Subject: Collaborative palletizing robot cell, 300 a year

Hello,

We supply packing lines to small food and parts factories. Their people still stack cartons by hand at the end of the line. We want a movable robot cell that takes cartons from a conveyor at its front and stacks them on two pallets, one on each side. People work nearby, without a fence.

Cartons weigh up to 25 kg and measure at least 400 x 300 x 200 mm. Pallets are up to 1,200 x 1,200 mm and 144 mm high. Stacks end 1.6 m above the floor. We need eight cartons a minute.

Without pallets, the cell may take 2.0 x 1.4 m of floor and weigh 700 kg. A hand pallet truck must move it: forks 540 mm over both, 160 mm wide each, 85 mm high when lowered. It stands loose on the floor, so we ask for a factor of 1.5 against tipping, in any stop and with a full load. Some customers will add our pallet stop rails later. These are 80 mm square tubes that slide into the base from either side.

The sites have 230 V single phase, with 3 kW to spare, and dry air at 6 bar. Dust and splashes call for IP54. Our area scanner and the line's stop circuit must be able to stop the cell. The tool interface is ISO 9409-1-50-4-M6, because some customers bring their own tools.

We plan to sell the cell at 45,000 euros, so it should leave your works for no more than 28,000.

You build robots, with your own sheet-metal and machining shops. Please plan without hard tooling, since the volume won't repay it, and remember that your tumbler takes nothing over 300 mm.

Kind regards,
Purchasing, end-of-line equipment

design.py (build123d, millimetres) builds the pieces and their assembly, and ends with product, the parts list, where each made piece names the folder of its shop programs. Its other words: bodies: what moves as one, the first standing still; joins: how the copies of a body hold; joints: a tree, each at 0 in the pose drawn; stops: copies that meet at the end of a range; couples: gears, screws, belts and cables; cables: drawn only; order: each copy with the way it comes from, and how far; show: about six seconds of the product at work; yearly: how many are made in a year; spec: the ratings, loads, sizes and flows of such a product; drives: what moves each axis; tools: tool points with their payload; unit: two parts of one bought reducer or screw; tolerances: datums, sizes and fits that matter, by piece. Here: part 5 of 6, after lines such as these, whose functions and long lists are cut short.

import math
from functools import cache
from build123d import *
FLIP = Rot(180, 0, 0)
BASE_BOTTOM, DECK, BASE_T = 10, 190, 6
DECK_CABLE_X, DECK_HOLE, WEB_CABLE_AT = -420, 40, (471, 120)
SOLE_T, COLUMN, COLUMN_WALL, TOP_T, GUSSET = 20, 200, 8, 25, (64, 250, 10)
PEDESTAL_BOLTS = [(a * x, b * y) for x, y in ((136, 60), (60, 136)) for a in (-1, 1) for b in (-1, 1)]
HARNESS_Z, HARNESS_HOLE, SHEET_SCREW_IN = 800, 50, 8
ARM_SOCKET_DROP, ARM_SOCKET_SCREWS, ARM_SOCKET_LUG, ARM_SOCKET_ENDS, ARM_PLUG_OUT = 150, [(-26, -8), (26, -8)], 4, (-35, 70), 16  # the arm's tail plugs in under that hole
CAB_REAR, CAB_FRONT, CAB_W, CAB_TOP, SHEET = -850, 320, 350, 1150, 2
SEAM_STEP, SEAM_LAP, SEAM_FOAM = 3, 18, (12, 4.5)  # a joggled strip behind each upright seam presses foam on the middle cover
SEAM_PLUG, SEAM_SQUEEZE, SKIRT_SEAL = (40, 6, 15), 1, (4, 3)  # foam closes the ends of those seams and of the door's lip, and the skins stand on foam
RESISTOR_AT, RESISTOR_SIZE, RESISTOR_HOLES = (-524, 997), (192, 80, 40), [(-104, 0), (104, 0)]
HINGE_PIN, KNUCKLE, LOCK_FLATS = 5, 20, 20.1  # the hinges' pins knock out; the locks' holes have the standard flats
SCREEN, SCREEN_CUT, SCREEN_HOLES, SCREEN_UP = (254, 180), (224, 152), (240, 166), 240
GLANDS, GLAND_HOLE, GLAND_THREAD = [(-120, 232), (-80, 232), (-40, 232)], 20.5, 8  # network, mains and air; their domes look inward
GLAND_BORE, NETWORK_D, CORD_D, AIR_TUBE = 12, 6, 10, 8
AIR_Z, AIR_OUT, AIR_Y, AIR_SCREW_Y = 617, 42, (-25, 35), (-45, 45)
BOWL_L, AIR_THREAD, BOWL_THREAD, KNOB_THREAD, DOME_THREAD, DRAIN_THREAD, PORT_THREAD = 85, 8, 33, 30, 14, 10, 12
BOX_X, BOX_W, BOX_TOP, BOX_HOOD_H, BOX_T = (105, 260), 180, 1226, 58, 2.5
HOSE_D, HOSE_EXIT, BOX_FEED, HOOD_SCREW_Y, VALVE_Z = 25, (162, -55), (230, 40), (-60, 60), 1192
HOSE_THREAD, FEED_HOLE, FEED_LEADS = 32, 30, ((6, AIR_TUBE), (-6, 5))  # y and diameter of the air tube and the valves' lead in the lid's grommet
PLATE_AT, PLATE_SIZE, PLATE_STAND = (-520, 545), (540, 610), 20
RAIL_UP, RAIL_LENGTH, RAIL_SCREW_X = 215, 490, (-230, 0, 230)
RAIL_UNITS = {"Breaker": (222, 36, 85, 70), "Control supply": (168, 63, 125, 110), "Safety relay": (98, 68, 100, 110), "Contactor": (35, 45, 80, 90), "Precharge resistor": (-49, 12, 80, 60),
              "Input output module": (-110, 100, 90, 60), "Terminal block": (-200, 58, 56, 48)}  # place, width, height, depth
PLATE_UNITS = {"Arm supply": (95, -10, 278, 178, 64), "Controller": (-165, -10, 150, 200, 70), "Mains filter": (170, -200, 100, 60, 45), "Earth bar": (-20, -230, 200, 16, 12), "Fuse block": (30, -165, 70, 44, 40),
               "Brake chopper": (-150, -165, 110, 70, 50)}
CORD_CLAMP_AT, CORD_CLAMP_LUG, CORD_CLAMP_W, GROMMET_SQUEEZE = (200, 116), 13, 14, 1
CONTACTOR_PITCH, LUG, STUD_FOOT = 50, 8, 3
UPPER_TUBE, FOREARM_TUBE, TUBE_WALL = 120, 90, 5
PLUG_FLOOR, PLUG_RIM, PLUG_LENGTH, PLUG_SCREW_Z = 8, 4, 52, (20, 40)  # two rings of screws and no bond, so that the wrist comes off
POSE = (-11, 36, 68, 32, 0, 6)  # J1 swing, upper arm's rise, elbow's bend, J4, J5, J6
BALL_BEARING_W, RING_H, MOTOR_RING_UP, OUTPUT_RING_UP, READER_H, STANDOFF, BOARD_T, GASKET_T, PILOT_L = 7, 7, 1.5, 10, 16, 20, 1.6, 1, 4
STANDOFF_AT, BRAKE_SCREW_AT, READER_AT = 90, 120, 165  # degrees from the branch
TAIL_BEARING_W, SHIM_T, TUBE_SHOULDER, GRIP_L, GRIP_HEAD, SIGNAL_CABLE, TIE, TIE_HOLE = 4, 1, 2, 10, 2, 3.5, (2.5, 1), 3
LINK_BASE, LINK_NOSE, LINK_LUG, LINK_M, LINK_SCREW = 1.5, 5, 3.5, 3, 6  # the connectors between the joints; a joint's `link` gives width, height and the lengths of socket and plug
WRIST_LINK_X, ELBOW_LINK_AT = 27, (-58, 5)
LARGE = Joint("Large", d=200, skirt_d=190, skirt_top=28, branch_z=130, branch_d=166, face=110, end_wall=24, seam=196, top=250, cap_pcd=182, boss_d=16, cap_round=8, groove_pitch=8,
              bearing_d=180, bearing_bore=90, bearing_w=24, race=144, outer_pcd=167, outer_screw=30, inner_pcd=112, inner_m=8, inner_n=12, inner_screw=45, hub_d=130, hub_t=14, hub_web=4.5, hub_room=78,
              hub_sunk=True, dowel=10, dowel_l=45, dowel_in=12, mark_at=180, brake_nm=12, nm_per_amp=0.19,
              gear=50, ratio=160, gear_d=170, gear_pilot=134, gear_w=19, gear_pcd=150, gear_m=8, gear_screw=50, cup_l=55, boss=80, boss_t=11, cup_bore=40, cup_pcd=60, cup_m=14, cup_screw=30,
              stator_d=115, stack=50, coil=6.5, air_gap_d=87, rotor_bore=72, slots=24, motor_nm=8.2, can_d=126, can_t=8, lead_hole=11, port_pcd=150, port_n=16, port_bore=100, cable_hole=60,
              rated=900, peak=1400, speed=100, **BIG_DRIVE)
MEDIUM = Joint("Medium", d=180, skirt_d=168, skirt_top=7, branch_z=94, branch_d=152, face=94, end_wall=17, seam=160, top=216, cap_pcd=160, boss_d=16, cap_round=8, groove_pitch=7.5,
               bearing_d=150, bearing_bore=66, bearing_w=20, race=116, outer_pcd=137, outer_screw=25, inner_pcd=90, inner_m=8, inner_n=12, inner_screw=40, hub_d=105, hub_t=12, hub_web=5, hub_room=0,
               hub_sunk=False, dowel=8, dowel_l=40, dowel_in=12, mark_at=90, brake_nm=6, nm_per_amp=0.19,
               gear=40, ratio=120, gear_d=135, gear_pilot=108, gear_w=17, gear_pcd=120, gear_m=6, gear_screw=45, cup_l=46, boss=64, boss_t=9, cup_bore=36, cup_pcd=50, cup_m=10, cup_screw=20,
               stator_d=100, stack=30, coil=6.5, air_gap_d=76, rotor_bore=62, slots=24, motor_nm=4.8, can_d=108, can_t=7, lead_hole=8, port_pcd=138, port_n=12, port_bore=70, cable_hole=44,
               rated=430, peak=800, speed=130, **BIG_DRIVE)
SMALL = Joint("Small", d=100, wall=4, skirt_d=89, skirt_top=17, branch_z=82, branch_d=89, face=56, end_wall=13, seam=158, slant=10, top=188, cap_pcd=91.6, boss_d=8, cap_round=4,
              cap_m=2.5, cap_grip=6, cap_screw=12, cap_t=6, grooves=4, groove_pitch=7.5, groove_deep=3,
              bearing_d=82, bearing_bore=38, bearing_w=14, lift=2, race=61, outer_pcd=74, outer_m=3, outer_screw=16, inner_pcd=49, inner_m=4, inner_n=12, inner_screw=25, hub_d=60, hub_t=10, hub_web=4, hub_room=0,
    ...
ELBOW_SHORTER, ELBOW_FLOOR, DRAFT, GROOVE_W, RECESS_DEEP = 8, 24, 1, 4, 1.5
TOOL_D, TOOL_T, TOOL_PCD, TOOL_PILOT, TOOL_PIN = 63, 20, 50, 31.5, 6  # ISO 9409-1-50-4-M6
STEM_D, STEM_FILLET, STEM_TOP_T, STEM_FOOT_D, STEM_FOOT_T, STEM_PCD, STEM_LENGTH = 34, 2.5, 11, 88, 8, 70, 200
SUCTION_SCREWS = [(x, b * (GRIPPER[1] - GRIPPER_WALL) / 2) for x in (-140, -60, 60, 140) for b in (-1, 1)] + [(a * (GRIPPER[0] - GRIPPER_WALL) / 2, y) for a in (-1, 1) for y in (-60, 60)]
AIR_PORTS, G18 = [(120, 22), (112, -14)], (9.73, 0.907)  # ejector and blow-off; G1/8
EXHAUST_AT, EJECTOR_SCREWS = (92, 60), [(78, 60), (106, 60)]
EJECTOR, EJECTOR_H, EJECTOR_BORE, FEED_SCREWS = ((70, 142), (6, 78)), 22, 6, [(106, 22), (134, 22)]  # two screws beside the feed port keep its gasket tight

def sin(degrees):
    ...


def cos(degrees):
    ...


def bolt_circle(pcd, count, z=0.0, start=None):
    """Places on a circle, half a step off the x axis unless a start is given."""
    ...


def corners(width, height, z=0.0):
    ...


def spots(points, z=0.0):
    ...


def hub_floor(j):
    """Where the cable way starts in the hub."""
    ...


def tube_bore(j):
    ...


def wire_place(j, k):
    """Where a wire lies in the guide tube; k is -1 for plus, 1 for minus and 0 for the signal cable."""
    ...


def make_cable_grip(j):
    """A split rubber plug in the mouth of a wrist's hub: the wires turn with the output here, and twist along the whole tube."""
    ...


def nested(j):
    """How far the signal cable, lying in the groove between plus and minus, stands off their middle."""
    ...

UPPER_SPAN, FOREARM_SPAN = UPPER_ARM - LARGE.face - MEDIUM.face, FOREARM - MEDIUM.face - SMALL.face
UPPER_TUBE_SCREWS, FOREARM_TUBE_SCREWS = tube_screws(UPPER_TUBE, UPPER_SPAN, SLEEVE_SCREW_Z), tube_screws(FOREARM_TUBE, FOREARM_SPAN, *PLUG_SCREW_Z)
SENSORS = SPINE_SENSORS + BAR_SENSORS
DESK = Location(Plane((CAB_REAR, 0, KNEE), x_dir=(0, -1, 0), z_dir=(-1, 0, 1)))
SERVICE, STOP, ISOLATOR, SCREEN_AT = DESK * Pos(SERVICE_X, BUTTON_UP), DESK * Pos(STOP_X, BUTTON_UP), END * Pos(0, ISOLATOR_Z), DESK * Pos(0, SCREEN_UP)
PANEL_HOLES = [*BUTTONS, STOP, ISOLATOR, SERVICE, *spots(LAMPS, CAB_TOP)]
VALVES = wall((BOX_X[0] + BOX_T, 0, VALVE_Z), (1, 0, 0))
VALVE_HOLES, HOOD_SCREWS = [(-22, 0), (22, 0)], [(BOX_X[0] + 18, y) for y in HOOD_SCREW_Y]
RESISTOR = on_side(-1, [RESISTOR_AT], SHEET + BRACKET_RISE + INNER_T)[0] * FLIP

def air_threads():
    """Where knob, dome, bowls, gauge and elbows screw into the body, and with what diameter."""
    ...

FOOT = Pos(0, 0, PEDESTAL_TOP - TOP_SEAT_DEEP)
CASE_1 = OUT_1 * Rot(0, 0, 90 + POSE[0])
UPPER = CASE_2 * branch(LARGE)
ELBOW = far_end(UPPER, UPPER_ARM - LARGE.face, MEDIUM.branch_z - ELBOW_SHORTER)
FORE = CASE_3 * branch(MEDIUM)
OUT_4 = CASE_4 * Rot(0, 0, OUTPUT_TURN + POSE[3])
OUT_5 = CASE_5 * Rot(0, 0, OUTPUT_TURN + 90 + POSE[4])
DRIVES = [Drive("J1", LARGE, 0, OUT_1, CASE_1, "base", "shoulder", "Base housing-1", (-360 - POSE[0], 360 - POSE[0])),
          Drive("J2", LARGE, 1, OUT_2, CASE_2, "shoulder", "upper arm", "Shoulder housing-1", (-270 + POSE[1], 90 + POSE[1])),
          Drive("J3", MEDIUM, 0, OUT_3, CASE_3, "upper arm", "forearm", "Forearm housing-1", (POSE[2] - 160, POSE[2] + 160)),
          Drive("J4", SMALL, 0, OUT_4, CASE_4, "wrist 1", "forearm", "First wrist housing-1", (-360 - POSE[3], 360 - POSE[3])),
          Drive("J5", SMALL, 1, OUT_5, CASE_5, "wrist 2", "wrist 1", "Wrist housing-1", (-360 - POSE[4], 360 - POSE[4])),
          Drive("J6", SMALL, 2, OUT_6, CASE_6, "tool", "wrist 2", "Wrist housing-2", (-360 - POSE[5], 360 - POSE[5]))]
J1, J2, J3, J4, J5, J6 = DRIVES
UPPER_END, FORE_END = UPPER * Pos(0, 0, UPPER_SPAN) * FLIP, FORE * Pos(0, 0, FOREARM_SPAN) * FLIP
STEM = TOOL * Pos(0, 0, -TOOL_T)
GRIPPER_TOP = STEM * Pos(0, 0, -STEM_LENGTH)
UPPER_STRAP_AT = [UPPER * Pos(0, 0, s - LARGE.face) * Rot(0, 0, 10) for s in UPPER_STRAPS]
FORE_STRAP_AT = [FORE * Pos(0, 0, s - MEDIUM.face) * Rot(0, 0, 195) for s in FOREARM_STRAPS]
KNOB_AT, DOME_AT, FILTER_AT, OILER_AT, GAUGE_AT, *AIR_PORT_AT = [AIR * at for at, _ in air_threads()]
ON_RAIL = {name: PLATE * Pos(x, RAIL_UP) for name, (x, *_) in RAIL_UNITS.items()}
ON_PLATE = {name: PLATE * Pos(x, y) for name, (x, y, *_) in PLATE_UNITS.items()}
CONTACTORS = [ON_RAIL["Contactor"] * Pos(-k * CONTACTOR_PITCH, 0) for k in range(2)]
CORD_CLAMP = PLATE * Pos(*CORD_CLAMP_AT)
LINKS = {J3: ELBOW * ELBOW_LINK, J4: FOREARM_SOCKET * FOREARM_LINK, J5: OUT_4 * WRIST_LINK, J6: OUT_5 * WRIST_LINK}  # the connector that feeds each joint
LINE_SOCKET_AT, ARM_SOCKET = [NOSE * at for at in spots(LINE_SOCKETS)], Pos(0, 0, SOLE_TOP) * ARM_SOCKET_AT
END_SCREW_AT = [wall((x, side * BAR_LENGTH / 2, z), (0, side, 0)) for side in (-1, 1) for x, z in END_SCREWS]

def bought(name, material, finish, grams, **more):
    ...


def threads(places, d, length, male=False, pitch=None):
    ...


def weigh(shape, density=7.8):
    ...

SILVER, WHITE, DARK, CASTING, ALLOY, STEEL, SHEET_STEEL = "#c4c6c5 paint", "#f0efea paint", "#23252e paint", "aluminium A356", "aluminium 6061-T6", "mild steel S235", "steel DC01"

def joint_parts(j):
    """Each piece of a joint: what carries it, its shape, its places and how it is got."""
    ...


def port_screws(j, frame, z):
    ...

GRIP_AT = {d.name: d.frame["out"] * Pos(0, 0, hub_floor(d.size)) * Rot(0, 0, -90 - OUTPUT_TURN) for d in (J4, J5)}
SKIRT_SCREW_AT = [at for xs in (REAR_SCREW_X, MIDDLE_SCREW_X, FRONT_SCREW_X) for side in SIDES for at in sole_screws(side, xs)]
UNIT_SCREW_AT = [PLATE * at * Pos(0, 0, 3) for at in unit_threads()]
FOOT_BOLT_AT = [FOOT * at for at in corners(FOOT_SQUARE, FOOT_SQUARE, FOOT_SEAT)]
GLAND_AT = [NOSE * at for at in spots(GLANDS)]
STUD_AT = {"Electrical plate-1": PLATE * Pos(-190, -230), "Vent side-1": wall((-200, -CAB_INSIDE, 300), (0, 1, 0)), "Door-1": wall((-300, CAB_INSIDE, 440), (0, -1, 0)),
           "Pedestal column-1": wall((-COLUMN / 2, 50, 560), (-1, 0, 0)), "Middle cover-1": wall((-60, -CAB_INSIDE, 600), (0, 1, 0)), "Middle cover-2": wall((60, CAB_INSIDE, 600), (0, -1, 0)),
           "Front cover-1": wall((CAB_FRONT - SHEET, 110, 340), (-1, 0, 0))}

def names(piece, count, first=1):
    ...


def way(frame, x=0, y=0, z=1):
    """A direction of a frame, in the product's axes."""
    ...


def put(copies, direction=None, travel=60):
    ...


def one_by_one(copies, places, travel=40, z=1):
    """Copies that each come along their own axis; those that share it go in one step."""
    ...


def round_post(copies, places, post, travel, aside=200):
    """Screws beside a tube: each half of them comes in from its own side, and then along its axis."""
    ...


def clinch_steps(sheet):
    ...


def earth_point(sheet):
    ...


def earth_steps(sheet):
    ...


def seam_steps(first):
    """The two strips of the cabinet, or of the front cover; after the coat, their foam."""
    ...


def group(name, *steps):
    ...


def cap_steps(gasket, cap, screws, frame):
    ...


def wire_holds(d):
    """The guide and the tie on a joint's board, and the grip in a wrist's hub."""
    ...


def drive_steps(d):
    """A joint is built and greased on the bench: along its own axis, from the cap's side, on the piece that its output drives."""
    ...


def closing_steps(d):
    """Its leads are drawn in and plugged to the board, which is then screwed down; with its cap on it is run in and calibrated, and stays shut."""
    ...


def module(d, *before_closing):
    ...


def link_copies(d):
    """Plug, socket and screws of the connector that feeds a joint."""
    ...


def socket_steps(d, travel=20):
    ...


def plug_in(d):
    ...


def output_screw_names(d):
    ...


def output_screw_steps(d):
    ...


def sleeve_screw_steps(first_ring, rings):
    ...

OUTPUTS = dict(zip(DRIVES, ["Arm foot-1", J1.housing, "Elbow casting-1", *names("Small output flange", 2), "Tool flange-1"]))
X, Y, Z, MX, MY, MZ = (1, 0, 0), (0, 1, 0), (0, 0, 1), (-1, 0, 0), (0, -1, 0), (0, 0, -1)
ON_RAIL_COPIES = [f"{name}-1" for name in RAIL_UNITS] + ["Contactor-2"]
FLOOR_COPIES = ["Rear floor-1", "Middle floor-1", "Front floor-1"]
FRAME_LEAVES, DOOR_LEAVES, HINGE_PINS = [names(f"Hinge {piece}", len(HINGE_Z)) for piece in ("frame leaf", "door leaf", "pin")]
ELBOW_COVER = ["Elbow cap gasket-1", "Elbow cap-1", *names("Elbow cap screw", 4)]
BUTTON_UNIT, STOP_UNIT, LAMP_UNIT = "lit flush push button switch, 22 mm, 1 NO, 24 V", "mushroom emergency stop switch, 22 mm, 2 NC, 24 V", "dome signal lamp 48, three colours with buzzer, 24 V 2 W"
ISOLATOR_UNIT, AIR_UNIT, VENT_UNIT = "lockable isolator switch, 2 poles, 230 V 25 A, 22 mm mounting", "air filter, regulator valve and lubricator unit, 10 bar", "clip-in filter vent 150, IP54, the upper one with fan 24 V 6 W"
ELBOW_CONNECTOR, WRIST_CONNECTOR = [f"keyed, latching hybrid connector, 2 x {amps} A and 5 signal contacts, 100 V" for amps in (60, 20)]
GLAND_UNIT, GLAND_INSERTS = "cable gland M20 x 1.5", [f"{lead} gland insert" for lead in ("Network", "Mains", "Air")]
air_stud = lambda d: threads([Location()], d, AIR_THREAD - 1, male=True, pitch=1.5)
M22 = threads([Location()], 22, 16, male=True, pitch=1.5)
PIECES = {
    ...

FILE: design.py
    "Wrist socket": bought(WRIST_CONNECTOR, "PA6", "grey plastic", 3), "Wrist plug": bought(WRIST_CONNECTOR, "PA6", "black plastic", 2), "Forearm socket": bought(WRIST_CONNECTOR, "rubber EPDM", "black rubber", 16),
    **dict.fromkeys(GLAND_INSERTS, bought(GLAND_UNIT, "rubber NBR", "black rubber", 1)),
    "Cord clamp": bought(f"cable clamp for a cord of {CORD_D}", "PA6", "black plastic", 2),
    "Cable gland": bought(GLAND_UNIT, "PA6", "white plastic", 10, threads=threads([Location()], 20, GLAND_THREAD, male=True, pitch=1.5)),
    "Hose holder": bought(f"split bulkhead holder for corrugated conduit {HOSE_D}, M32 x 1.5", "PA6", "black plastic", 7, threads=threads([Location()], HOSE_THREAD, 12, male=True, pitch=1.5)),
    "Hose holder nut": bought("lock nut M32 x 1.5", "PA6", "black plastic", 3, threads=threads([Location()], HOSE_THREAD, 6, pitch=1.5)),
    "Feed grommet": bought("slit sealing grommet IP65, two ways of 8 and 5, for a hole of 30 in 2 mm", "rubber EPDM", "black rubber", 8),
    "Column grommet": bought("open grommet, bore 44, for a hole of 50 in 8 mm", "rubber EPDM", "black rubber", 8),
    "Deck grommet": bought("slit sealing grommet IP65, four ways of 4, for a hole of 40 in 6 mm", "rubber EPDM", "black rubber", 18),
    "Door buffer": bought("self-adhesive foam strip 9 x 3", "foam", "black foam", 8),
    "Seam foam": bought("self-adhesive closed-cell foam strip {} x {}".format(*SEAM_FOAM), "foam", "black foam", 7),
    "Seam end foam": bought("self-adhesive closed-cell foam pad {} x {} x {}".format(*SEAM_PLUG), "foam", "black foam", 0.2),
    "Skirt seal": bought("self-adhesive closed-cell foam strip {} x {}, cut to length".format(*SKIRT_SEAL), "foam", "grey foam", 4),
    "Door lip": bought("self-adhesive lip seal 22 x 2, cut to length", "rubber EPDM", "black rubber", 45),
    "Clinch nut": bought("self-clinching nut M4, knurled, for sheet from 2.3", "steel", "zinc steel", 1, threads=threads([Pos(0, 0, 2.2)], 4, 4.2)),
    "Earth stud": bought("weld-on earth stud M6 x 12 with a contact flange", "mild steel", "copper", 6, threads=threads([Pos(0, 0, 12)], 6, 12 - STUD_FOOT, male=True)),
    "Ring terminal": bought("serrated ring terminal M6, for 4 mm2", "copper", "nickel", 1),
    "Gland nut": bought("lock nut M20 x 1.5", "PA6", "white plastic", 2, threads=threads([Location()], 20, 6, pitch=1.5)),
    "Valve island": bought("valve island: latching grip valve, blow-off valve and vacuum switch, 24 V 4 W", "aluminium", "dark grey plastic", 350, threads=threads([at * FLIP for at in spots(VALVE_HOLES)], 4, 10)),
    "Air unit body": bought(AIR_UNIT, "aluminium", "#2f5f9c paint", 620,
                            threads=threads([Pos(y, 50, 7) for y in AIR_SCREW_Y], 5, 7) + [thread for at, d in air_threads() for thread in threads([at], d, AIR_THREAD, pitch=1.5)]),
    "Air regulator knob": bought(AIR_UNIT, "acetal", "black plastic", 60, threads=air_stud(KNOB_THREAD)), "Oiler dome": bought(AIR_UNIT, "PC", "black plastic", 8, threads=air_stud(DOME_THREAD)),
    "Filter bowl": bought(AIR_UNIT, "PC in a metal guard", "#aeb2b4 plastic", 70, threads=air_stud(BOWL_THREAD) + threads([Pos(0, 0, BOWL_L)], DRAIN_THREAD, AIR_THREAD)),
    "Oiler bowl": bought(AIR_UNIT, "PC in a metal guard", "#aeb2b4 plastic", 70, threads=air_stud(BOWL_THREAD)), "Filter drain": bought(AIR_UNIT, "acetal", "black plastic", 4, threads=air_stud(DRAIN_THREAD)),
    "Air gauge": bought(AIR_UNIT, "PC", "white plastic", 12, threads=air_stud(DRAIN_THREAD)),
    **{f"{end} elbow": bought(AIR_UNIT, "brass", "black plastic", 22, threads=air_stud(PORT_THREAD)) for end in ("Inlet", "Outlet")},
    "Vent grille": bought(VENT_UNIT, "ABS", "#e2e0d6 plastic", 130), "Filter mat": bought(VENT_UNIT, "polyester fleece", "dark grey felt", 6), "Fan": bought(VENT_UNIT, "PBT", "black plastic", 250),
    "Touch screen": bought("touch screen panel 10 inch, 24 V 12 W", "PC-ABS and glass", "#26282a plastic", 1000, threads=threads([at * FLIP for at in corners(*SCREEN_HOLES)], 4, 7.5)),
    "Button bezel": bought(BUTTON_UNIT, "zinc", "chrome", 25, threads=M22), "Button lens": bought(BUTTON_UNIT, "PC", "white plastic", 2), "Button contacts": bought(BUTTON_UNIT, "PA6", "grey plastic", 30),
    "Emergency stop body": bought(STOP_UNIT, "PA6", "yellow plastic", 14, threads=M22), "Emergency stop head": bought(STOP_UNIT, "PA6", "red plastic", 14), "Emergency stop contacts": bought(STOP_UNIT, "PA6", "grey plastic", 28),
    "Isolator plate": bought(ISOLATOR_UNIT, "PA6", "yellow plastic", 35, threads=M22), "Isolator knob": bought(ISOLATOR_UNIT, "PA6", "red plastic", 25), "Isolator switch": bought(ISOLATOR_UNIT, "PA6", "grey plastic", 140),
    "Service socket": bought("panel socket RJ45, 22 mm", "PA6", "black plastic", 15, threads=M22),
    "Lamp base": bought(LAMP_UNIT, "PC", "#3a3a3c plastic", 45, threads=M22), "Lamp dome": bought(LAMP_UNIT, "PC", "white plastic", 15),
    "Braking resistor": bought("braking resistor 0.33 ohm 400 W with thermal switch, 5 kJ a pulse, 60 V", "aluminium", "aluminium", 1200),
    "Brake chopper": bought("brake chopper module, on at 57 V, 200 A peak, with a ready contact that watches switch and resistor", "aluminium", "aluminium", 400),
    "Weld boss": bought("weld-on tapped boss M6 x 20", "mild steel", WHITE, 20, threads=threads([Pos(0, 0, PLATE_STAND)], 6, PLATE_STAND)),
    "DIN rail": bought(f"top hat rail 35 x 7.5 x {RAIL_LENGTH}", "steel", "zinc steel", 165),
    "Breaker": bought("circuit breaker with residual current trip, 2 poles, 230 V 20 A", "PA6", "white plastic", 220), "Control supply": bought("rail power supply 230 V to 24 V 10 A 240 W", "aluminium", "aluminium", 950),
    "Safety relay": bought("configurable safety relay, two-channel inputs, instant and delayed contacts for 60 V, supply 24 V", "PA6", "yellow plastic", 450),
    "Contactor": bought("contactor 63 A DC with mirror contact, coil 24 V", "PA6", "dark grey plastic", 480), "Precharge resistor": bought("rail-mounted pulse resistor 22 ohm 10 W", "PA6", "grey plastic", 50),
    "Fuse block": bought("fuse block with a slow fuse of 3 A, 80 V", "PA6", "black plastic", 90),
    "Input output module": bought("digital I/O controller module, 16 + 16, screw terminals, 24 V 3 W", "PC", "grey plastic", 260), "Terminal block": bought("rail terminals 76 A with slow fuse 50 A, five ways", "PA6", "grey plastic", 160),
    "Arm supply": bought("enclosed power supply with fans, 230 V to 54 V 55 A 3000 W", "aluminium", "aluminium", 4000), "Controller": bought("robot controller with CAN and Ethernet, 24 V 40 W", "aluminium", "dark grey paint", 2000),
    "Mains filter": bought("mains filter 230 V 20 A", "steel", "zinc steel", 420), "Earth bar": bought("earth bar with screw terminals", "brass", "brass", 170),
    "Small cable grip": bought(f"split sealing insert {tube_bore(SMALL):g}, for three cables", "rubber NBR", "black rubber", weigh(make_cable_grip(SMALL), 1.3)),
    **{f"{j.name} cable tie": bought(f"cable tie {TIE[0]} x 100, cut to length", "PA6", "white plastic", 0.3) for j in (LARGE, SMALL)},
    "Upper arm strap": bought("hook-and-loop strap 30 x 550", "fabric", "black fabric", 15), "Forearm strap": bought("hook-and-loop strap 30 x 450", "fabric", "black fabric", 12),
    "Vacuum ejector": bought("multi-stage vacuum ejector with check valve, takes up to 7 bar, -75 kPa and 350 l/min at 4.5 bar", "PA6-GF30", "grey plastic", 140, threads=threads(spots(EJECTOR_SCREWS + FEED_SCREWS), 4, 12)),
    "Exhaust silencer": bought("flat exhaust silencer", "PA6", "black plastic", 30),
    "Push-in fitting": bought("push-in pneumatic fitting G1/8, 8 mm tube, straight, 10 bar", "brass", "nickel", 14, threads=threads([Location()], G18[0], 6, male=True, pitch=G18[1])),
}

BODIES = {
    "base": [],
    "shoulder": [],
    "upper arm": ["Shoulder flange-1", "Upper arm tube-1", "Elbow flange-1", "Elbow casting-1", *ELBOW_COVER, *names("Flange screw", LARGE.port_n + MEDIUM.port_n), *names("Upper arm strap", 3),
                  *names("Sleeve screw", len(UPPER_TUBE_SCREWS)), *names("Flange dowel", 2), *link_copies(J3)],
    "forearm": ["Forearm flange-1", "Forearm tube-1", "Forearm plug-1", *names("Flange screw", MEDIUM.port_n, LARGE.port_n + MEDIUM.port_n + 1), *names("Plug screw", SMALL.port_n), *names("Forearm strap", 3),
                *names("Sleeve screw", len(FOREARM_TUBE_SCREWS), len(UPPER_TUBE_SCREWS) + 1), *names("Flange dowel", 2, 3), *link_copies(J4)],
    "wrist 1": [OUTPUTS[J4], *output_screw_names(J4), *link_copies(J5)],
    "wrist 2": [OUTPUTS[J5], *output_screw_names(J5), *link_copies(J6)],
    "tool": ["Tool flange-1", "Tool dowel-1", "Stem-1", "Gripper body-1", "Ejector gasket-1", "Vacuum ejector-1", "Exhaust silencer-1", "Gripper gasket-1", "Suction plate-1", "Foam pad-1", *names("Tool screw", 4),
             *names("Stem screw", 4), *names("Chamber insert", 2), *names("Ejector screw", 2), *names("Feed screw", 2), *names("Push-in fitting", 2), *names("Suction plate screw", len(SUCTION_SCREWS))],
    "door": ["Door-1", "Door stiffener-1", "Door lip-1", *DOOR_LEAVES, *HINGE_PINS, *names("Lock body", 2), *names("Lock nut", 2), *earth_point("Door-1")],
    "lower lock": ["Lock cam-1"],
    "upper lock": ["Lock cam-2"],
}
for drive in DRIVES:
    BODIES[drive.body["case"]].append(drive.housing)
    for key, (holder, *_) in joint_parts(drive.size).items():
        BODIES.setdefault(drive.body[holder], []).extend(drive.copies(key))
    for piece, copy in wire_holds(drive).items():
        BODIES[drive.body["out" if piece == "cable grip" else "case"]].append(copy)

# Each weldment is coated before anything is stuck or screwed to it. J1 and J2 are built as one unit. Every other joint leaves the bench shut, and is plugged in as it is mounted:
# the elbow under the cap of its empty casting, the wrist's joints just before they slide home, when the slack of the lead folds in behind the plug.
ORDER = [
    put("Spine-1"), put("Crossbar-1", X, 60), put("Pedestal pad-1", MZ, 200), put(names("Web", 2), MZ, 200), put("Rear plate-1", MX, 30), put(names("Fork channel", 2), MZ, 120), put("Rail socket-1", MZ, 200), put(names("Outrigger socket", 2), MZ, 200),
    put("End frame-1", MY, 30), put("End frame-2", Y, 30), put([*FLOOR_COPIES, "Crossbar floor-1"], MZ, 40), put(names("Levelling foot", 4), MZ, 80),
    *[step for k, at in enumerate(SENSORS) for step in (
        group(f"sensor {k + 1}", put(f"Sensor plate-{k + 1}"), put(f"Pallet sensor-{k + 1}", way(at, z=-1), 20), put(names("Sensor screw", 4, 4 * k + 1), way(at), 20)),
        put(f"@sensor {k + 1}", way(at), 70), put(names("Sensor plate screw", 4, 4 * k + 1), way(at), 20))],
    put("Socket plug-1", MY, 40), put("Socket plug-2", Y, 40), put("End cover-1", MY, 20), put("End cover-2", Y, 20), *one_by_one(names("End cover screw", 4), END_SCREW_AT),
    put("Hatch-1", Z, 20), put(names("Hatch screw", 4), Z, 20), put("Deck grommet-1", Z, 20),
    group("pedestal", put("Pedestal sole-1"), put("Pedestal column-1", Z, 20), put(names("Gusset", 4), Z, 800), put("Pedestal top-1", Z, 20), *earth_steps("Pedestal column-1"), put("Column grommet-1", MX, 20),
          put("Arm socket-1", MX, 20), put(names("Arm socket screw", 2), MX, 45)),
    put("@pedestal", Z, 30), *round_post(names("Pedestal bolt", 8), spots(PEDESTAL_BOLTS), Location(), 60),
    group("door", put("Door-1"), put("Door stiffener-1", MY, 30), put(DOOR_LEAVES, MY, 30), *earth_steps("Door-1")),
    group("controls", put("Electrical plate-1"), *clinch_steps("Electrical plate-1"), *earth_steps("Electrical plate-1"),
          put("DIN rail-1", Y, 20), put(names("Rail screw", 3), Y, 20), put(ON_RAIL_COPIES, Y, 20), put([*[f"{name}-1" for name in PLATE_UNITS], "Cord clamp-1"], Y, 20),
          put(names("Unit screw", len(UNIT_SCREW_AT)), Y, 90)),
    group("resistor", put("Resistor bracket-1"), *clinch_steps("Resistor bracket-1"), put("Braking resistor-1", Y, 20), put(names("Resistor screw", 2), Y, 40)),
    group("cabinet", put("Vent side-1"), put(names("Weld boss", 4), Y, 30), *earth_steps("Vent side-1"), put("Console-1", Y, 30), put("Door side-1", Y, 30),
          put("Rebate spacer-1", MY, 60), put("Door rebate-1", MY, 60), put(FRAME_LEAVES, MY, 60), *seam_steps(0),
          put("Door buffer-1", Y, 20), put(names("Seam end foam", 2, 9), MY, 20), put("@door", Y, 40), {"put": HINGE_PINS, "path": [[0, 0, 2 * KNUCKLE + 2], [0, -60, 0], [300, 0, 0]]}, {"put": ["Door lip-1"], "in_place": "threaded"},
          put([*names("Lock body", 2)], Y, 30), put(names("Lock nut", 2), MY, 30), put(names("Lock cam", 2), MY, 30),
          put("Touch screen-1", way(DESK), 50), {"put": names("Screen screw", 4), "path": [[150, 0, -150], [700, 0, 0]]},
          {"put": ["@resistor"], "path": [[0, 10, 0], [600, 0, 0]]}, put(names("Bracket screw", 6), MY, 20),
          {"put": ["@controls"], "path": [[0, 60, 0], [750, 0, 0]]}, put(names("Plate screw", 4), Y, 30),
          put(["Vent grille-1", "Filter mat-1", "Fan-1"], MY, 80), put(["Vent grille-2", "Filter mat-2"], MX, 40),
          put([*names("Button bezel", 3), *names("Button lens", 3), "Emergency stop body-1", "Emergency stop head-1", "Service socket-1"], way(DESK), 30),
          put([*names("Button bezel", 2, 4), *names("Button lens", 2, 4), "Isolator plate-1", "Isolator knob-1"], MX, 30), put([*names("Lamp base", 2), *names("Lamp dome", 2)], Z, 30),
          *one_by_one(names("Panel nut", len(PANEL_HOLES)), PANEL_HOLES, 20, -1),
          *one_by_one([*names("Button contacts", 5), "Emergency stop contacts-1", "Isolator switch-1"], PANEL_HOLES, 10, -1)),
    put("Skirt seal-1", Z, 1000), put("@cabinet", Z, 1000),
    group("nose", put("Front cover-1"), put("Front lid-1", Z, 20), *earth_steps("Front cover-1"), *seam_steps(2),
          put([*names("Cable gland", len(GLANDS)), *[f"{insert}-1" for insert in GLAND_INSERTS]], MX, 20), put(names("Gland nut", len(GLANDS)), X, 20), put(names("Line socket", 2), X, 20), put(names("Line socket nut", 2), MX, 20),
          put(["Air unit body-1", "Air regulator knob-1", "Oiler dome-1", "Filter drain-1", "Filter bowl-1", "Oiler bowl-1", "Air gauge-1", "Inlet elbow-1", "Outlet elbow-1"], X, 20), put(names("Air unit screw", 2), MX, 20)),
    put("@nose", Z, 1000),
    module(J1, *drive_steps(J2), *closing_steps(J2)),
    module(J3, *socket_steps(J3, 180)),
    module(J4, put("Flange dowel-4", way(FORE_END), 20), put("Forearm plug-1", way(FORE_END), 20), put(names("Plug screw", SMALL.port_n), way(FORE_END), 70),
           put("Forearm socket-1", way(FORE_END), 70), *socket_steps(J5)),
    module(J5, *socket_steps(J6)),
    module(J6),
    put(names("Foot dowel", 2), Z, 20), put("@J1", Z, 90), *round_post(names("Foot washer", 4), FOOT_BOLT_AT, FOOT, 10), *round_post(names("Foot bolt", 4), FOOT_BOLT_AT, FOOT, 65),
    {"put": ["Arm plug-1"], "path": [[0, 0, 25], [0, 135, 0], [80, 0, 0], [0, 200, 0]]},
    *[step for cover, side in zip(names("Middle cover", 2), (MY, Y)) for step in (group(cover.lower(), put(cover), *earth_steps(cover)), put(f"@{cover.lower()}", side, 90))],
    *one_by_one(names("Skirt screw", len(SKIRT_SCREW_AT)), SKIRT_SCREW_AT, 20), put(names("Roof screw", 6), Z, 20),
    group("valves", put("Hose box base-1"), *clinch_steps("Hose box base-1"), put("Valve island-1", X, 170), put(names("Valve screw", 2), MX, 20)),
    group("hood", put("Hose box hood-1"), put("Hose holder-1", Z, 20), put("Hose holder nut-1", MZ, 70)),
    put("@valves", Z, 20), put(names("Hose box screw", 2), Z, 90), put("Feed grommet-1", Z, 20), put("@hood", Z, 70), put(names("Hood screw", 2), Z, 20),
    group("upper arm", put("Upper arm tube-1"), put("Shoulder flange-1", way(UPPER, z=-1), 80), put("Elbow flange-1", way(UPPER), 80), *sleeve_screw_steps(0, 2)),
    put("Flange dowel-1", way(UPPER), 20), put("@upper arm", way(UPPER), 20), *round_post(names("Flange screw", LARGE.port_n), port_screws(LARGE, UPPER, 0), UPPER, 30),
    group("elbow", put("@J3"), put("Flange dowel-2", way(UPPER_END), 20)),
    put("@elbow", way(UPPER), 20), *round_post(names("Flange screw", MEDIUM.port_n, LARGE.port_n + 1), port_screws(MEDIUM, UPPER_END, 0), UPPER_END, 30),
    {"put": ["Elbow plug-1"], "path": [[10 * v for v in way(LINKS[J3], 1, 0, 0)], [180 * v for v in way(ELBOW)]]}, *cap_steps(ELBOW_COVER[0], ELBOW_COVER[1], ELBOW_COVER[2:], ELBOW),
    group("forearm", put("Forearm tube-1"), put("Forearm flange-1", way(FORE, z=-1), 80), *sleeve_screw_steps(2, 1)),
    put("Flange dowel-3", way(FORE), 20), put("@forearm", way(FORE), 20), put(names("Flange screw", MEDIUM.port_n, LARGE.port_n + MEDIUM.port_n + 1), way(FORE), 30),
    group("wrist", put("@J4"), plug_in(J4)), put("@wrist", way(FORE), 70), *sleeve_screw_steps(3, 2),
    plug_in(J5), put("@J5", way(OUT_4, z=-1), 30), *output_screw_steps(J4), plug_in(J6), put("@J6", way(OUT_5, z=-1), 30), *output_screw_steps(J5),
    put("Tool dowel-1", MZ, 20), put("Stem-1", MZ, 20), *round_post(names("Tool screw", 4), [STEM * at * FLIP for at in bolt_circle(TOOL_PCD, 4)], STEM, 30),
    group("gripper", put("Gripper body-1"), put("Ejector gasket-1", MZ, 50), put(["Vacuum ejector-1", *names("Chamber insert", 2)], MZ, 50), put("Exhaust silencer-1", Z, 20),
          put([*names("Ejector screw", 2), *names("Feed screw", 2)], Z, 40), put(names("Push-in fitting", 2), Z, 20),
          put("Gripper gasket-1", MZ, 20), put("Suction plate-1", MZ, 20), put(names("Suction plate screw", len(SUCTION_SCREWS)), MZ, 20), put("Foam pad-1", MZ, 20)),
    put("@gripper", MZ, 30), *round_post(names("Stem screw", 4), [GRIPPER_TOP * at for at in bolt_circle(STEM_PCD, 4, 0, 0)], GRIPPER_TOP, 30),
    {"put": [*names("Upper arm strap", 3), *names("Forearm strap", 3)], "in_place": "wound"},
    *[step for k, side in enumerate((MY, Y), 1) for step in (
        group(f"outrigger {k}", put(f"Outrigger tube-{k}"), put(f"Outrigger end-{k}", side, 20), put(f"Outrigger plate-{k}", MZ, 30), put(f"Levelling foot-{k + 4}", MZ, 80)),
        put(f"@outrigger {k}", side, 400), put(names("Outrigger screw", 2, 2 * k - 1), X, 30))],
]


def via(body, frame, *stations):
    """Points of a cable, each with its heading, from a frame's coordinates."""
    return [[body, [round(v, 2) for v in (frame * Pos(*point)).position], way(frame, *heading)] for point, heading in stations]


def back(run):
    return [[body, point, [-v for v in heading]] for body, point, heading in reversed(run)]


def cable(d, finish, *runs):
    return {"d": d, "finish": finish, "through": [station for run in runs for station in run]}


def arced(wire):
    """The same cable, with a point in the middle of each sharp bend that makes an arc of it."""
    through = wire["through"][:1]
    for (body, *first), last in zip(wire["through"], wire["through"][1:]):
        a, out_of, b, into = map(Vector, (*first, *last[1:]))
        if (turn := out_of.get_angle(into)) > 50:
            reach = (b - a).length / cos(turn / 4) ** 2
            through += via(body, Location(), ((a + b) / 2 + (out_of - into) * reach / 8, (b - a) * 6 - (out_of + into) * reach))
        through.append(last)
    return {**wire, "through": through}


def socket(j, name, k=0):
    """The mouth of a socket on a drive board; k: -1 for the plus pole of a power socket, 1 for the minus pole."""
    x, y, height = j.sockets[name]
    return x, y + k * (SMALL if name == "wrist_power" else j).pole_pitch / 2, j.board_z + (BOARD_T + height if name.startswith("inner") else -height)


def round_axis(r, turn, z, outward=0.0, along=0.0, up=0.0):
    """A point of a cable by radius and angle, with its heading in the same terms."""
    return (r * cos(turn), r * sin(turn), z), (outward * cos(turn) - along * sin(turn), outward * sin(turn) + along * cos(turn), up)


def coil(r, turns, heights):
    """A slack wire that winds about the axis from one angle and height to another."""
    (first, last), (low, high) = turns, heights
    count, run = math.ceil(abs(last - first) / 45), math.radians(last - first) * r
    return [round_axis(r, first + (last - first) * k / count, low + (high - low) * k / count, along=run, up=high - low) for k in range(count + 1)]


def inward(d, k):
    """Up the guide tube, in a quarter circle over the wire guide, and under the tie to the board's inner socket. Only the wrist's thin wires are gripped in the hub."""
    j, off = d.size, 0 if k else nested(d.size)
    x, y, bend, level = 0.1 * tube_bore(j) + off, k * j.wire / 2, 3.3 * j.wire + off, socket(j, "inner_power")[2] + off
    in_hub = via(d.body["out"], GRIP_AT.get(d.name, d.frame["out"] * Pos(0, 0, hub_floor(j))), ((*wire_place(j, k), 0), Z), ((*wire_place(j, k), GRIP_L + 5), Z))
    over_guide = [((x - bend * (1 - cos(turn)), y, level - bend * (1 - sin(turn))), (-sin(turn), 0, cos(turn))) for turn in (0, 30, 60, 90)]
    home = socket(j, "inner_power" if k else "inner_bus", k)
    aside = [] if k else [((-23, -13, level + 1), MY), *coil(28, (270, 400), (level + 3, level + 2))] if j is SMALL else [(((x - bend + home[0]) / 2, home[1] / 2, (level + home[2]) / 2), (-0.3, 1, -0.3))]
    return in_hub + via(d.body["case"], d.frame["case"], *over_guide, *aside, (home, MX))


def outer_socket(j, k):
    return socket(j, ("wrist_power" if j is MEDIUM else "outer_power") if k else "outer_bus", k), MZ

def outward(d, k):
    """From the board's outer socket down beside the motor into a branch that takes a tube. In J4 the wires hang in a bight, so that the board is plugged in above the housing's rim."""
    j, y = d.size, k * (d.size.wire + 1.2) / 2
    gap, bend, level = j.can_d / 2 + 1.5 * j.wire, 3.6 * j.wire, j.branch_z + (10 if j is MEDIUM else 0) - 6 * (k == 0)
    if j is SMALL:
        stations = [round_axis(39, -45 + 7 * k, 114, up=-1), round_axis(38, -18 + 3 * k, 85 + 2 * k, along=1, up=-0.5)] if k else [round_axis(39, 60, 110, up=-1), round_axis(38, 24, 86, along=-1, up=-0.5)]
    else:
        stations = [((gap, y if k else 9, j.can_top - 4), MZ), *[((gap + bend * (1 - cos(turn)), y if k else 9, level + bend * (1 - sin(turn))), (sin(turn), 0, -cos(turn))) for turn in (0, 45, 90)]]
    return via(d.body["case"], d.frame["case"], outer_socket(j, k), *stations)


def shoulder_loop(k):
    """From J1's board once round its motor, loosely, to J2's hub."""
    j, r, above = LARGE, 74 + 3.4 * k, 0 if k else 7
    return via("shoulder", CASE_1, outer_socket(j, k), *coil(r, (35 if k else 50, 330), (j.can_top - 4 + above, j.branch_z - 2 + above)))


def wrist_loop(d, k):
    """From the plug in the branch to the board, folded beside the motor: the lead reaches 70 out of the branch. Plus and minus lie on one side, the signal cable on the other."""
    r, side, start = 39.5, -1 if k else 1, SMALL.branch_z + WRIST_LINK_X + SMALL.link[3]
    first, second, third = {-1: (7, 40, 86), 1: (0, 46.5, 79.5), 0: (7, 40, 73)}[k]  # degrees from the branch at which it runs up, down and up again
    over, under, low = r * math.radians(second - first) / 2, r * math.radians(third - second) / 2, start - 14
    at = lambda turn, z, along, up: round_axis(r, side * turn, z, along=side * along, up=up)
    home = {-1: [at(62, 135, -1, 0.7), round_axis(35, -23, 137, along=1)], 1: [at(58, 130, -1, 0.8), round_axis(35, -20, 133.5, along=1)], 0: [at(50, 130, -1, 0.9)]}[k]
    return via(d.body["case"], d.frame["case"], at((first + second) / 2, start + over, 1, 0), at(second, start, 0, -1), at(second, low, 0, -1), at((second + third) / 2, low - under, 1, 0),
               at(third, low, 0, 1), *home, (outer_socket(SMALL, k)[0], Z))


def link_end(d, k, plug):
    """Where a wire leaves the plug or the socket of the connector that feeds a joint; plus, minus and the signal cable lie in a row."""
    _, height, socket_l, plug_l = d.size.link
    x = plug_l if plug else -(PLUG_FLOOR + PILOT_L + 5) if d is J4 else -socket_l
    return via(d.body["out" if d is J3 else "case"], LINKS[d], ((x, ((-1, 1, 0).index(k) - 1) * (d.size.wire + 1.2), LINK_BASE + height / 2), X if plug else MX))


def arm_connector(k, end):
    """Where a wire leaves the arm's socket (end 0) or its plug (end 1)."""
    return via("base", ARM_SOCKET, ((-7 * k, ARM_SOCKET_ENDS[end], ARM_PLUG_OUT), Y if end else MY))


def harness(k, finish):
    """Plus, the signal cable or minus, from the arm's plug from board to board. The thick wires are tied at the boards alone, and twist over their whole length:
    J1's hang in a bight in the column, J2's lie round J1's motor, J3's coil in the elbow casting."""
    y, row = 7 * k, (-1, 1, 0).index(k) - 1
    size = lambda j: j.wire if k else SIGNAL_CABLE
    elbow_z, link_r, link_z = MEDIUM.branch_z - ELBOW_SHORTER, 7 * row - ELBOW_LINK_AT[0], ELBOW_FLOOR + LINK_BASE + MEDIUM.link[1] / 2
    in_column = floor_run(((-COLUMN / 2 - ARM_PLUG_OUT, y, HARNESS_Z - 25), Z), ((-90, y, HARNESS_Z), X), ((-64, y, HARNESS_Z - 25), MZ), ((-64, y, 400), MZ), ((-32, y, 368), X), ((0, y, 400), Z), ((0, y, CAB_TOP), Z))
    to_elbow = via("upper arm", UPPER, ((0, -7 * row - 3, 60), Z), ((7 * row, 0, UPPER_SPAN / 2), Z)) + via("upper arm", ELBOW, ((100, 7 * row, elbow_z - 16), MX), round_axis(link_r + 2, 90, link_z + 18, along=1, up=-0.2))
    elbow_coil = via("upper arm", ELBOW, *coil(link_r + 2, (265, 360), (link_z + 22, 98)), *coil(link_r + 2, (405, 495), (114, 130)),
                     round_axis(link_r, 190, 144 + 5 * row, 0, 1, 0.2), round_axis(link_r - 8, 240, 150 + 6 * row, -0.6, 1), ((4 * row + 3, -17, 145 + 6 * row), (0, 1, -0.5)), ((4 * row, 5 * row, 110), MZ))
    forearm_coil = via("forearm", FORE, ((4 * row, 4 * k, 60), Z), *coil(28, (0, 720), (130 + 12 * row, FOREARM_SPAN - 110 + 12 * row)))
    return map(arced, [
        cable(size(LARGE), finish, arm_connector(k, 1), in_column, inward(J1, k)),
        cable(size(LARGE), finish, shoulder_loop(k), inward(J2, k)),
        cable(size(MEDIUM), finish, outward(J2, k), to_elbow, back(link_end(J3, k, plug=True))),
        cable(size(MEDIUM), finish, link_end(J3, k, plug=False), elbow_coil, inward(J3, k)),
        cable(size(SMALL), finish, outward(J3, k), forearm_coil, back(link_end(J4, k, plug=True))),
        cable(size(SMALL), finish, link_end(J4, k, plug=False), back(outward(J4, k))),
        *[cable(size(SMALL), finish, link_end(d, k, plug=False), inward(before, k)) for before, d in ((J4, J5), (J5, J6))],
        *[cable(size(SMALL), finish, link_end(d, k, plug=True), wrist_loop(d, k)) for d in (J5, J6)]])


def joint_leads(d):
    """Motor phases, brake coil and encoder, each to its socket under the board. In the wrist they go round the brake first, as service loops."""
    j, run = d.size, lambda *stations: via(d.body["case"], d.frame["case"], *stations)
    motor = [round_axis(j.lead_r, j.phase_at, z, up=1) for z in (j.stack_top + j.coil, j.can_top)]
    brake, encoder = [round_axis(j.brake_d / 2 - 4, j.brake_lead_at, j.brake_top, up=1)], [round_axis(j.ring_d / 2 + 10.5, READER_AT, j.brake_top + 5, outward=1)]
    if j is SMALL:
        motor += [round_axis(35, 66, 133, 0.5, 1, 0.2), *[round_axis(38, turn, 126, along=1) for turn in (120, 180, 240)]]
        brake += [round_axis(38, 200, 149, along=-1), *[round_axis(39, turn, 148, along=-1) for turn in (150, 100)]]
        encoder += [round_axis(39, 147, 140, along=-1), round_axis(40, 105, 138, along=-1), round_axis(35, 100, 145, -1, 1, 0.3)]
    else:
        encoder += [round_axis(50, 148, j.brake_top + 6, along=-1)]
    return [cable(size, finish, run(*stations, (socket(j, name), Z))) for size, finish, stations, name in (
        (j.lead_hole - 1, "orange rubber", motor, "motor"), (2, "black rubber", brake, "brake"), (2.4, "grey rubber", encoder, "encoder"))]


def lead(at, length=0.0, body="base"):
    return via(body, at, ((0, 0, 0), Z), *([((0, 0, length), Z)] if length else []))


def terminal(name, k=0, row=1, at=None):
    """A screw terminal of a unit on the electrical plate."""
    if name in PLATE_UNITS:
        _, _, _, height, depth = PLATE_UNITS[name]
        return lead(ON_PLATE[name] * Pos(14 * k, min(22 - height / 2, 0), depth - 1), 110 - depth)
    _, width, height, depth = RAIL_UNITS[name]
    return lead((at or ON_RAIL[name]) * Pos(11 * (k - (int(width / 11) - 1) / 2), row * 0.375 * height, 0.7 * depth - 1), 115 - 0.7 * depth)


def patch(d, finish, start, end):
    """A wire in an easy arc from one terminal to another."""
    a, b = Vector(start[-1][1]), Vector(end[-1][1])
    rise = (Vector(start[-1][2]) + Vector(end[-1][2])).normalized() * min(max((b - a).length / 2, 4 * d), 90)
    return cable(d, finish, start, [["base", [round(v, 2) for v in (a + b) / 2 + rise], [round(v, 4) for v in (b - a).normalized()]]], back(end))


def rear_of(at, depth, x=0.0, y=0.0):
    return lead(at * Pos(x, y, -depth) * FLIP, 15)


def stud_lead(sheet):
    return lead(STUD_AT[sheet] * Pos(10.5, 0, STUD_FOOT + 1), 20, "door" if sheet == "Door-1" else "base")


def cord_core(turn):
    """Where a core leaves the cord's sheath, at the clamp."""
    return via("base", CORD_CLAMP, ((CORD_CLAMP_W / 2, 2.4 * cos(turn), CORD_D / 2 + 2 + 2.4 * sin(turn)), X))


def resistor_lead(x):
    return lead(RESISTOR * Pos(x, 0, RESISTOR_SIZE[2] - 2), 60)


def floor_run(*stations):
    return via("base", Location(), *stations)


def hose(offset=0.0):
    """From the hose box over both links to the gripper; the air tubes lie inside it. Its first loop is 850 long, for half a turn of J1. It is corrugated, and drawn smooth"""
    arm = Rot(0, 0, POSE[0])
    on_tube = lambda body, places, tube: [s for at in places for s in via(body, at, ((offset, (tube + HOSE_D) / 2 + 0.5, 0), Z))]
    free = lambda body, *stations: via(body, arm * Pos(0, offset, 0), *stations)
    return (via("base", Pos(0, offset, 0), ((*HOSE_EXIT, BOX_TOP - 12), Z), ((*HOSE_EXIT, BOX_TOP + 2), (-0.05, -0.05, 1))) +
            free("shoulder", ((146, -100, 1292), (-0.15, -1, 0.6)), ((142, -205, 1355), (0, -0.7, 0.7)), ((143, -222, 1445), (0, 0.4, 1)), ((132, -135, 1512), (-0.15, 1, 0.4)),
                 ((106, 20, 1553), (-0.15, 1, 0.15)), ((92, 150, 1568), (0.1, 1, 0.25))) + on_tube("upper arm", UPPER_STRAP_AT, UPPER_TUBE) +
            free("upper arm", ((505, 165, 1955), (0.1, -0.7, 0.7)), ((503, 20, 2005), (0.15, -1, -0.15))) +
            free("forearm", ((570, -84, 1925), (0.75, -0.3, -0.65)), ((665, -94, 1838), (1, 0, -0.55)), ((785, -62, 1812), (1, 0.6, 0.05))) + on_tube("forearm", FORE_STRAP_AT, FOREARM_TUBE) +
            free("forearm", ((1205, -28, 1597), (0.7, -0.35, -0.72)), ((1285, -66, 1500), (0.8, -0.1, -0.7)), ((1400, -62, 1420), (1, 0.15, -0.35))) +
            free("tool", ((1540, -15, 1380), (1, 0.6, -0.25)), ((1600, 85, 1335), (0, 1, -0.55)), ((1568, 185, 1268), (-0.45, 0.6, -0.7))))


PAST_COLUMN = lambda z: floor_run(((150, 140, z), (-1, 0, 0.2)), ((-150, 140, z + 10), MX))
THROUGH_GLAND = lambda k: via("base", GLAND_AT[k], ((0, 0, 12), MZ), ((0, 0, -30), MZ)) + floor_run(((235, GLANDS[k][0] + 15, 310), (-0.1, 0.4, 1)))
OVER_DECK = lambda x, d: floor_run(((x, 760, d / 2), MY), ((x, 440, 70), (0, -0.5, 1)), ((x, 300, DECK + 12), MY))
UNDER_DECK = lambda y: floor_run(((200, y, 130), MX), ((-300, y, 130), MX), ((DECK_CABLE_X, y, DECK - 12), Z), ((DECK_CABLE_X, y, DECK + 5), Z), ((DECK_CABLE_X, y + 20, 400), Z))
TO_BOX = lambda dy: floor_run(((BOX_FEED[0], BOX_FEED[1] + dy, 1000), Z), ((BOX_FEED[0], BOX_FEED[1] + dy, CAB_TOP + 8), Z))
IO, EARTH = "Input output module", "#9ab832 rubber"

# Supply rails:
#   Earth: the cord's third and longest core goes straight to the earth bar, and from there a wire each to filter, supplies, electrical plate, cabinet, door, covers and pedestal, which is bolted to base and arm.
#   The returns of the 54 V and the 24 V supply are bonded to the bar, each at one point (PELV): controller and drives share one ground for CAN, and a wire that chafes through shorts its supply.
#   54 V drive rail, 41 A at the arm's cap of 2,200 W: arm supply, contactor 1, contactor 2, a slow fuse of 50 A, the arm's connector, then the red and black wires from drive board to drive board, 10 mm2 as far
#   as J3. There a fuse of 15 A guards the wrist's wires of 2.5 mm2. Contactor 2 closes a second after contactor 1, when the precharge resistor across it has filled the boards' capacitors.
#   The controller shares 2,200 W of the supply's 3 kW among the axes. At full speed the motors' back EMF is 43 V at most, four fifths of the rail. The thick wires are robot cores, for a twist of 360 degrees a metre.
#   Braking, 57 V 173 A: the chopper hangs on the arm's side of fuse and contactors by 10 mm2, so that nothing can part it from the drives. Its resistor takes 9.8 kW; all six axes together give back
#   8.5 kW at most when they stop from full speed in 0.3 s. The resistor's thermal switch and the chopper's ready contact lie in series on an input of the safety relay.
#   54 V auxiliary rail, 3 A: taken ahead of the contactors, through the fuse block. It feeds the boards' logic and encoders, which live on through a stop, and two contacts of the safety relay.
#   24 V 10 A: control supply to controller, which feeds the screen, safety relay and input output module, which feeds fan, lamps, buttons, pallet sensors and valve island.
# The blue signal cable runs through all six boards with five cores: the CAN pair from the controller, the auxiliary rail, and from the safety relay the torque enable and the brake feed.
# Each board feeds its motor (orange sleeve, three phases: 43 A lasting and 67 A at the peak in J1 and J2, 25 and 47 in J3, 10 and 18 in the wrist), its brake (black pair, 24 V mean, chopped from
# the brake feed alone) and its encoder reader (grey lead). Its gate drivers have power only while both the torque enable and the brake feed are live.
# The stop button, and the area scanner and line stop on the first line socket, have two channels each into the safety relay. It tells the controller at once, which ramps the arm down, and 0.3 s
# later it cuts torque enable, brake feed and both contactors: the brakes close whatever the drive rail and the firmware do. The latching valve keeps the vacuum.
# The desk's buttons are start, reset and release. Only reset, with both mirror contacts shut, brings power back. While release is held, the brake feed alone is live, and the brake that is chosen
# on the screen opens in short pulses, so that the arm is moved by hand without drive power. The second line socket takes the conveyor's signals.
# Air, 6 bar: filter-regulator, gland, valve island, then one tube to the ejector and one to blow off, through which the vacuum switch senses.
CABLES = [
    cable(HOSE_D, "#2a2b2c plastic", hose()),
    *[cable(AIR_TUBE, "white plastic", lead(VALVES * Pos(-22 + 22 * k, 0, 74)), floor_run(((200, -55 + y, 1180), (0, -1, 0))), hose(y), back(via("tool", GRIPPER_TOP, ((*AIR_PORTS[k], 6), Z), ((*AIR_PORTS[k], 26), Z)))) for k, y in enumerate((-4.5, 4.5))],
    cable(AIR_TUBE, "white plastic", OVER_DECK(385, AIR_TUBE), floor_run(((372, 90, DECK + 14), MY), ((400, -20, 270), (0.4, -0.6, 1)), ((422, -62, 380), Z)), back(via("base", AIR_PORT_AT[0], ((0, -28, 21), MY)))),
    cable(AIR_TUBE, "white plastic", via("base", AIR_PORT_AT[1], ((0, -28, 21), MY)), floor_run(((418, 40, 390), (0, -0.4, -1)), ((385, -28, 262), (-0.8, -0.35, -0.7))), THROUGH_GLAND(2), floor_run(((235, 46, 620), Z)), TO_BOX(FEED_LEADS[0][0]), back(lead(VALVES * Pos(22, 0, 74)))),
    cable(CORD_D, "black rubber", OVER_DECK(415, CORD_D), floor_run(((410, 10, DECK + 16), MY), ((378, -68, 222), (-1, -0.6, 0.3))), THROUGH_GLAND(1), PAST_COLUMN(500),
          via("base", CORD_CLAMP, ((-230, -15, 190), (1, 0.2, -0.8)), ((-40, 0, CORD_D / 2 + 2), X), ((CORD_CLAMP_W / 2, 0, CORD_D / 2 + 2), X))),
    cable(NETWORK_D, "black rubber", OVER_DECK(465, NETWORK_D), floor_run(((462, 30, DECK + 14), MY), ((395, -112, 212), (-1, -0.4, 0.15))), THROUGH_GLAND(0), PAST_COLUMN(530), back(terminal("Controller", -2))),
    *[wire for finish, turn, pole, k in (("brown rubber", 60, 13, 0), ("#3a6fc4 rubber", -60, -13, 2)) for wire in (
        cable(4, finish, cord_core(turn), via("base", CORD_CLAMP, ((35 + 3 * k, 4, 40), Z), ((20 - 4 * k, 10, 115), (-0.2, 0.1, 1))), back(rear_of(ISOLATOR, 60, pole, -15))),
        patch(4, finish, rear_of(ISOLATOR, 60, pole, 15), terminal("Breaker", k)))],
    patch(7, "brown rubber", terminal("Breaker", 2, -1), terminal("Mains filter", 2)),
    patch(7, "brown rubber", terminal("Mains filter", -1), terminal("Arm supply", 2)),
    patch(5, "brown rubber", terminal("Mains filter", -2), terminal("Control supply", 4, -1)),
    cable(4, EARTH, cord_core(180), via("base", CORD_CLAMP, ((35, -8, 40), Z), ((0, -90, 130), (-0.4, -1, 0.2)), ((-115, -310, 145), (-0.5, -1, 0))), back(terminal("Earth bar", 6))),
    *[patch(4, EARTH, terminal("Earth bar", k), end) for k, end in ((5, terminal("Mains filter", 0)), (4, terminal("Arm supply", 1)), (3, terminal("Control supply", 2, -1)), (0, stud_lead("Electrical plate-1")),
                                                                    (-1, stud_lead("Vent side-1")), (-2, stud_lead("Pedestal column-1")))],
    patch(6, EARTH, terminal("Earth bar", 1), terminal("Terminal block", 0, -1)),  # the 54 V return
    patch(4, EARTH, terminal("Earth bar", 2), terminal("Control supply", 3)),  # the 24 V return
    cable(4, EARTH, terminal("Earth bar", -3), floor_run(((-400, 50, 280), (1, 0.6, -0.3)), ((-300, 100, 330), (0.3, 0.1, 1))), back(stud_lead("Door-1"))),
    cable(4, EARTH, terminal("Earth bar", -4), floor_run(((-330, 10, 400), (1, -0.2, 0.8)), ((-130, -122, 585), (1, -0.1, 0.3))), back(stud_lead("Middle cover-1"))),
    cable(4, EARTH, terminal("Earth bar", -5), floor_run(((-330, 50, 420), (1, 0.4, 0.9)), ((-130, 122, 595), X), ((30, 122, 600), X)), back(stud_lead("Middle cover-2"))),
    cable(4, EARTH, terminal("Earth bar", -6), back(PAST_COLUMN(470)), back(stud_lead("Front cover-1"))),
    patch(6, "red rubber", terminal("Arm supply", -1), terminal("Contactor", 3, -1)),
    patch(6, "red rubber", terminal("Contactor", 3), terminal("Contactor", 0, at=CONTACTORS[1])),
    patch(6, "red rubber", terminal("Contactor", 0, -1, CONTACTORS[1]), terminal("Terminal block", 3, -1)),
    *[patch(2.5, "red rubber", terminal("Contactor", 0, row, CONTACTORS[1]), terminal("Precharge resistor", 0, row)) for row in (-1, 1)],
    patch(6, "black rubber", terminal("Arm supply", -2), terminal("Terminal block", 1, -1)),
    patch(4, "red rubber", terminal("Arm supply", 0), terminal("Fuse block", 2)),
    patch(3, "red rubber", terminal("Fuse block", 1), terminal("Safety relay", 3, -1)),
    patch(6, "red rubber", terminal("Terminal block", 4), terminal("Brake chopper", -2)),
    patch(6, "black rubber", terminal("Terminal block", 0), terminal("Brake chopper", -3)),
    *[cable(6, "grey rubber", terminal("Brake chopper", k), floor_run(((-440 - 14 * k, 20, 700), Z)), back(resistor_lead(60 - 20 * k))) for k in (-1, 0)],
    cable(3, "yellow rubber", terminal("Brake chopper", 2), floor_run(((-500, 20, 700), Z)), back(resistor_lead(-40))),
    patch(3, "yellow rubber", terminal("Brake chopper", 3), terminal("Safety relay", 5)),
    *[cable(d, finish, start, floor_run(((-260, 7 * k, 570), (1, 0, -0.5)), ((-COLUMN / 2 - ARM_PLUG_OUT, 7 * k, 580), Z)), back(arm_connector(k, 0))) for d, finish, start, k in (
        (LARGE.wire, "red rubber", terminal("Terminal block", 3), -2), (LARGE.wire, "black rubber", terminal("Terminal block", 1), -1), (3, "blue rubber", terminal("Controller", 2), 0),
        (2.5, "red rubber", terminal("Fuse block", 0), 1), (3, "yellow rubber", terminal("Safety relay", 4, -1), 2))],
    *[patch(4, "blue rubber", terminal("Control supply", k), end) for k, end in ((4, terminal("Safety relay", 0)), (1, terminal(IO, 8)), (0, terminal("Controller", 0)))],
    *[patch(4, "blue rubber", terminal("Safety relay", k, -1), terminal("Contactor", 1, -1, at)) for k, at in enumerate(CONTACTORS)],  # coil and mirror contact
    patch(4, "yellow rubber", terminal("Safety relay", 2, -1), terminal("Controller", 3)),
    *[cable(5, finish, rear_of(at, 16), floor_run(((245, 110, 300 + 30 * k), (-0.2, 0.2, 1))), PAST_COLUMN(400 + 30 * k), back(end))
      for k, (at, finish, end) in enumerate(zip(LINE_SOCKET_AT, ("yellow rubber", "grey rubber"), (terminal("Safety relay", 5, -1), terminal(IO, 6, -1))))],
    patch(5, "yellow rubber", rear_of(STOP, 44, 7, 10), terminal("Safety relay", 1)),
    patch(5, "grey rubber", terminal("Controller", 1), terminal(IO, 8, -1)),
    patch(6, "grey rubber", rear_of(SCREEN_AT, 34, -40, -40), terminal("Controller", -1)),
    patch(5, "grey rubber", rear_of(SERVICE, 16), rear_of(SCREEN_AT, 34, -80, -40)),
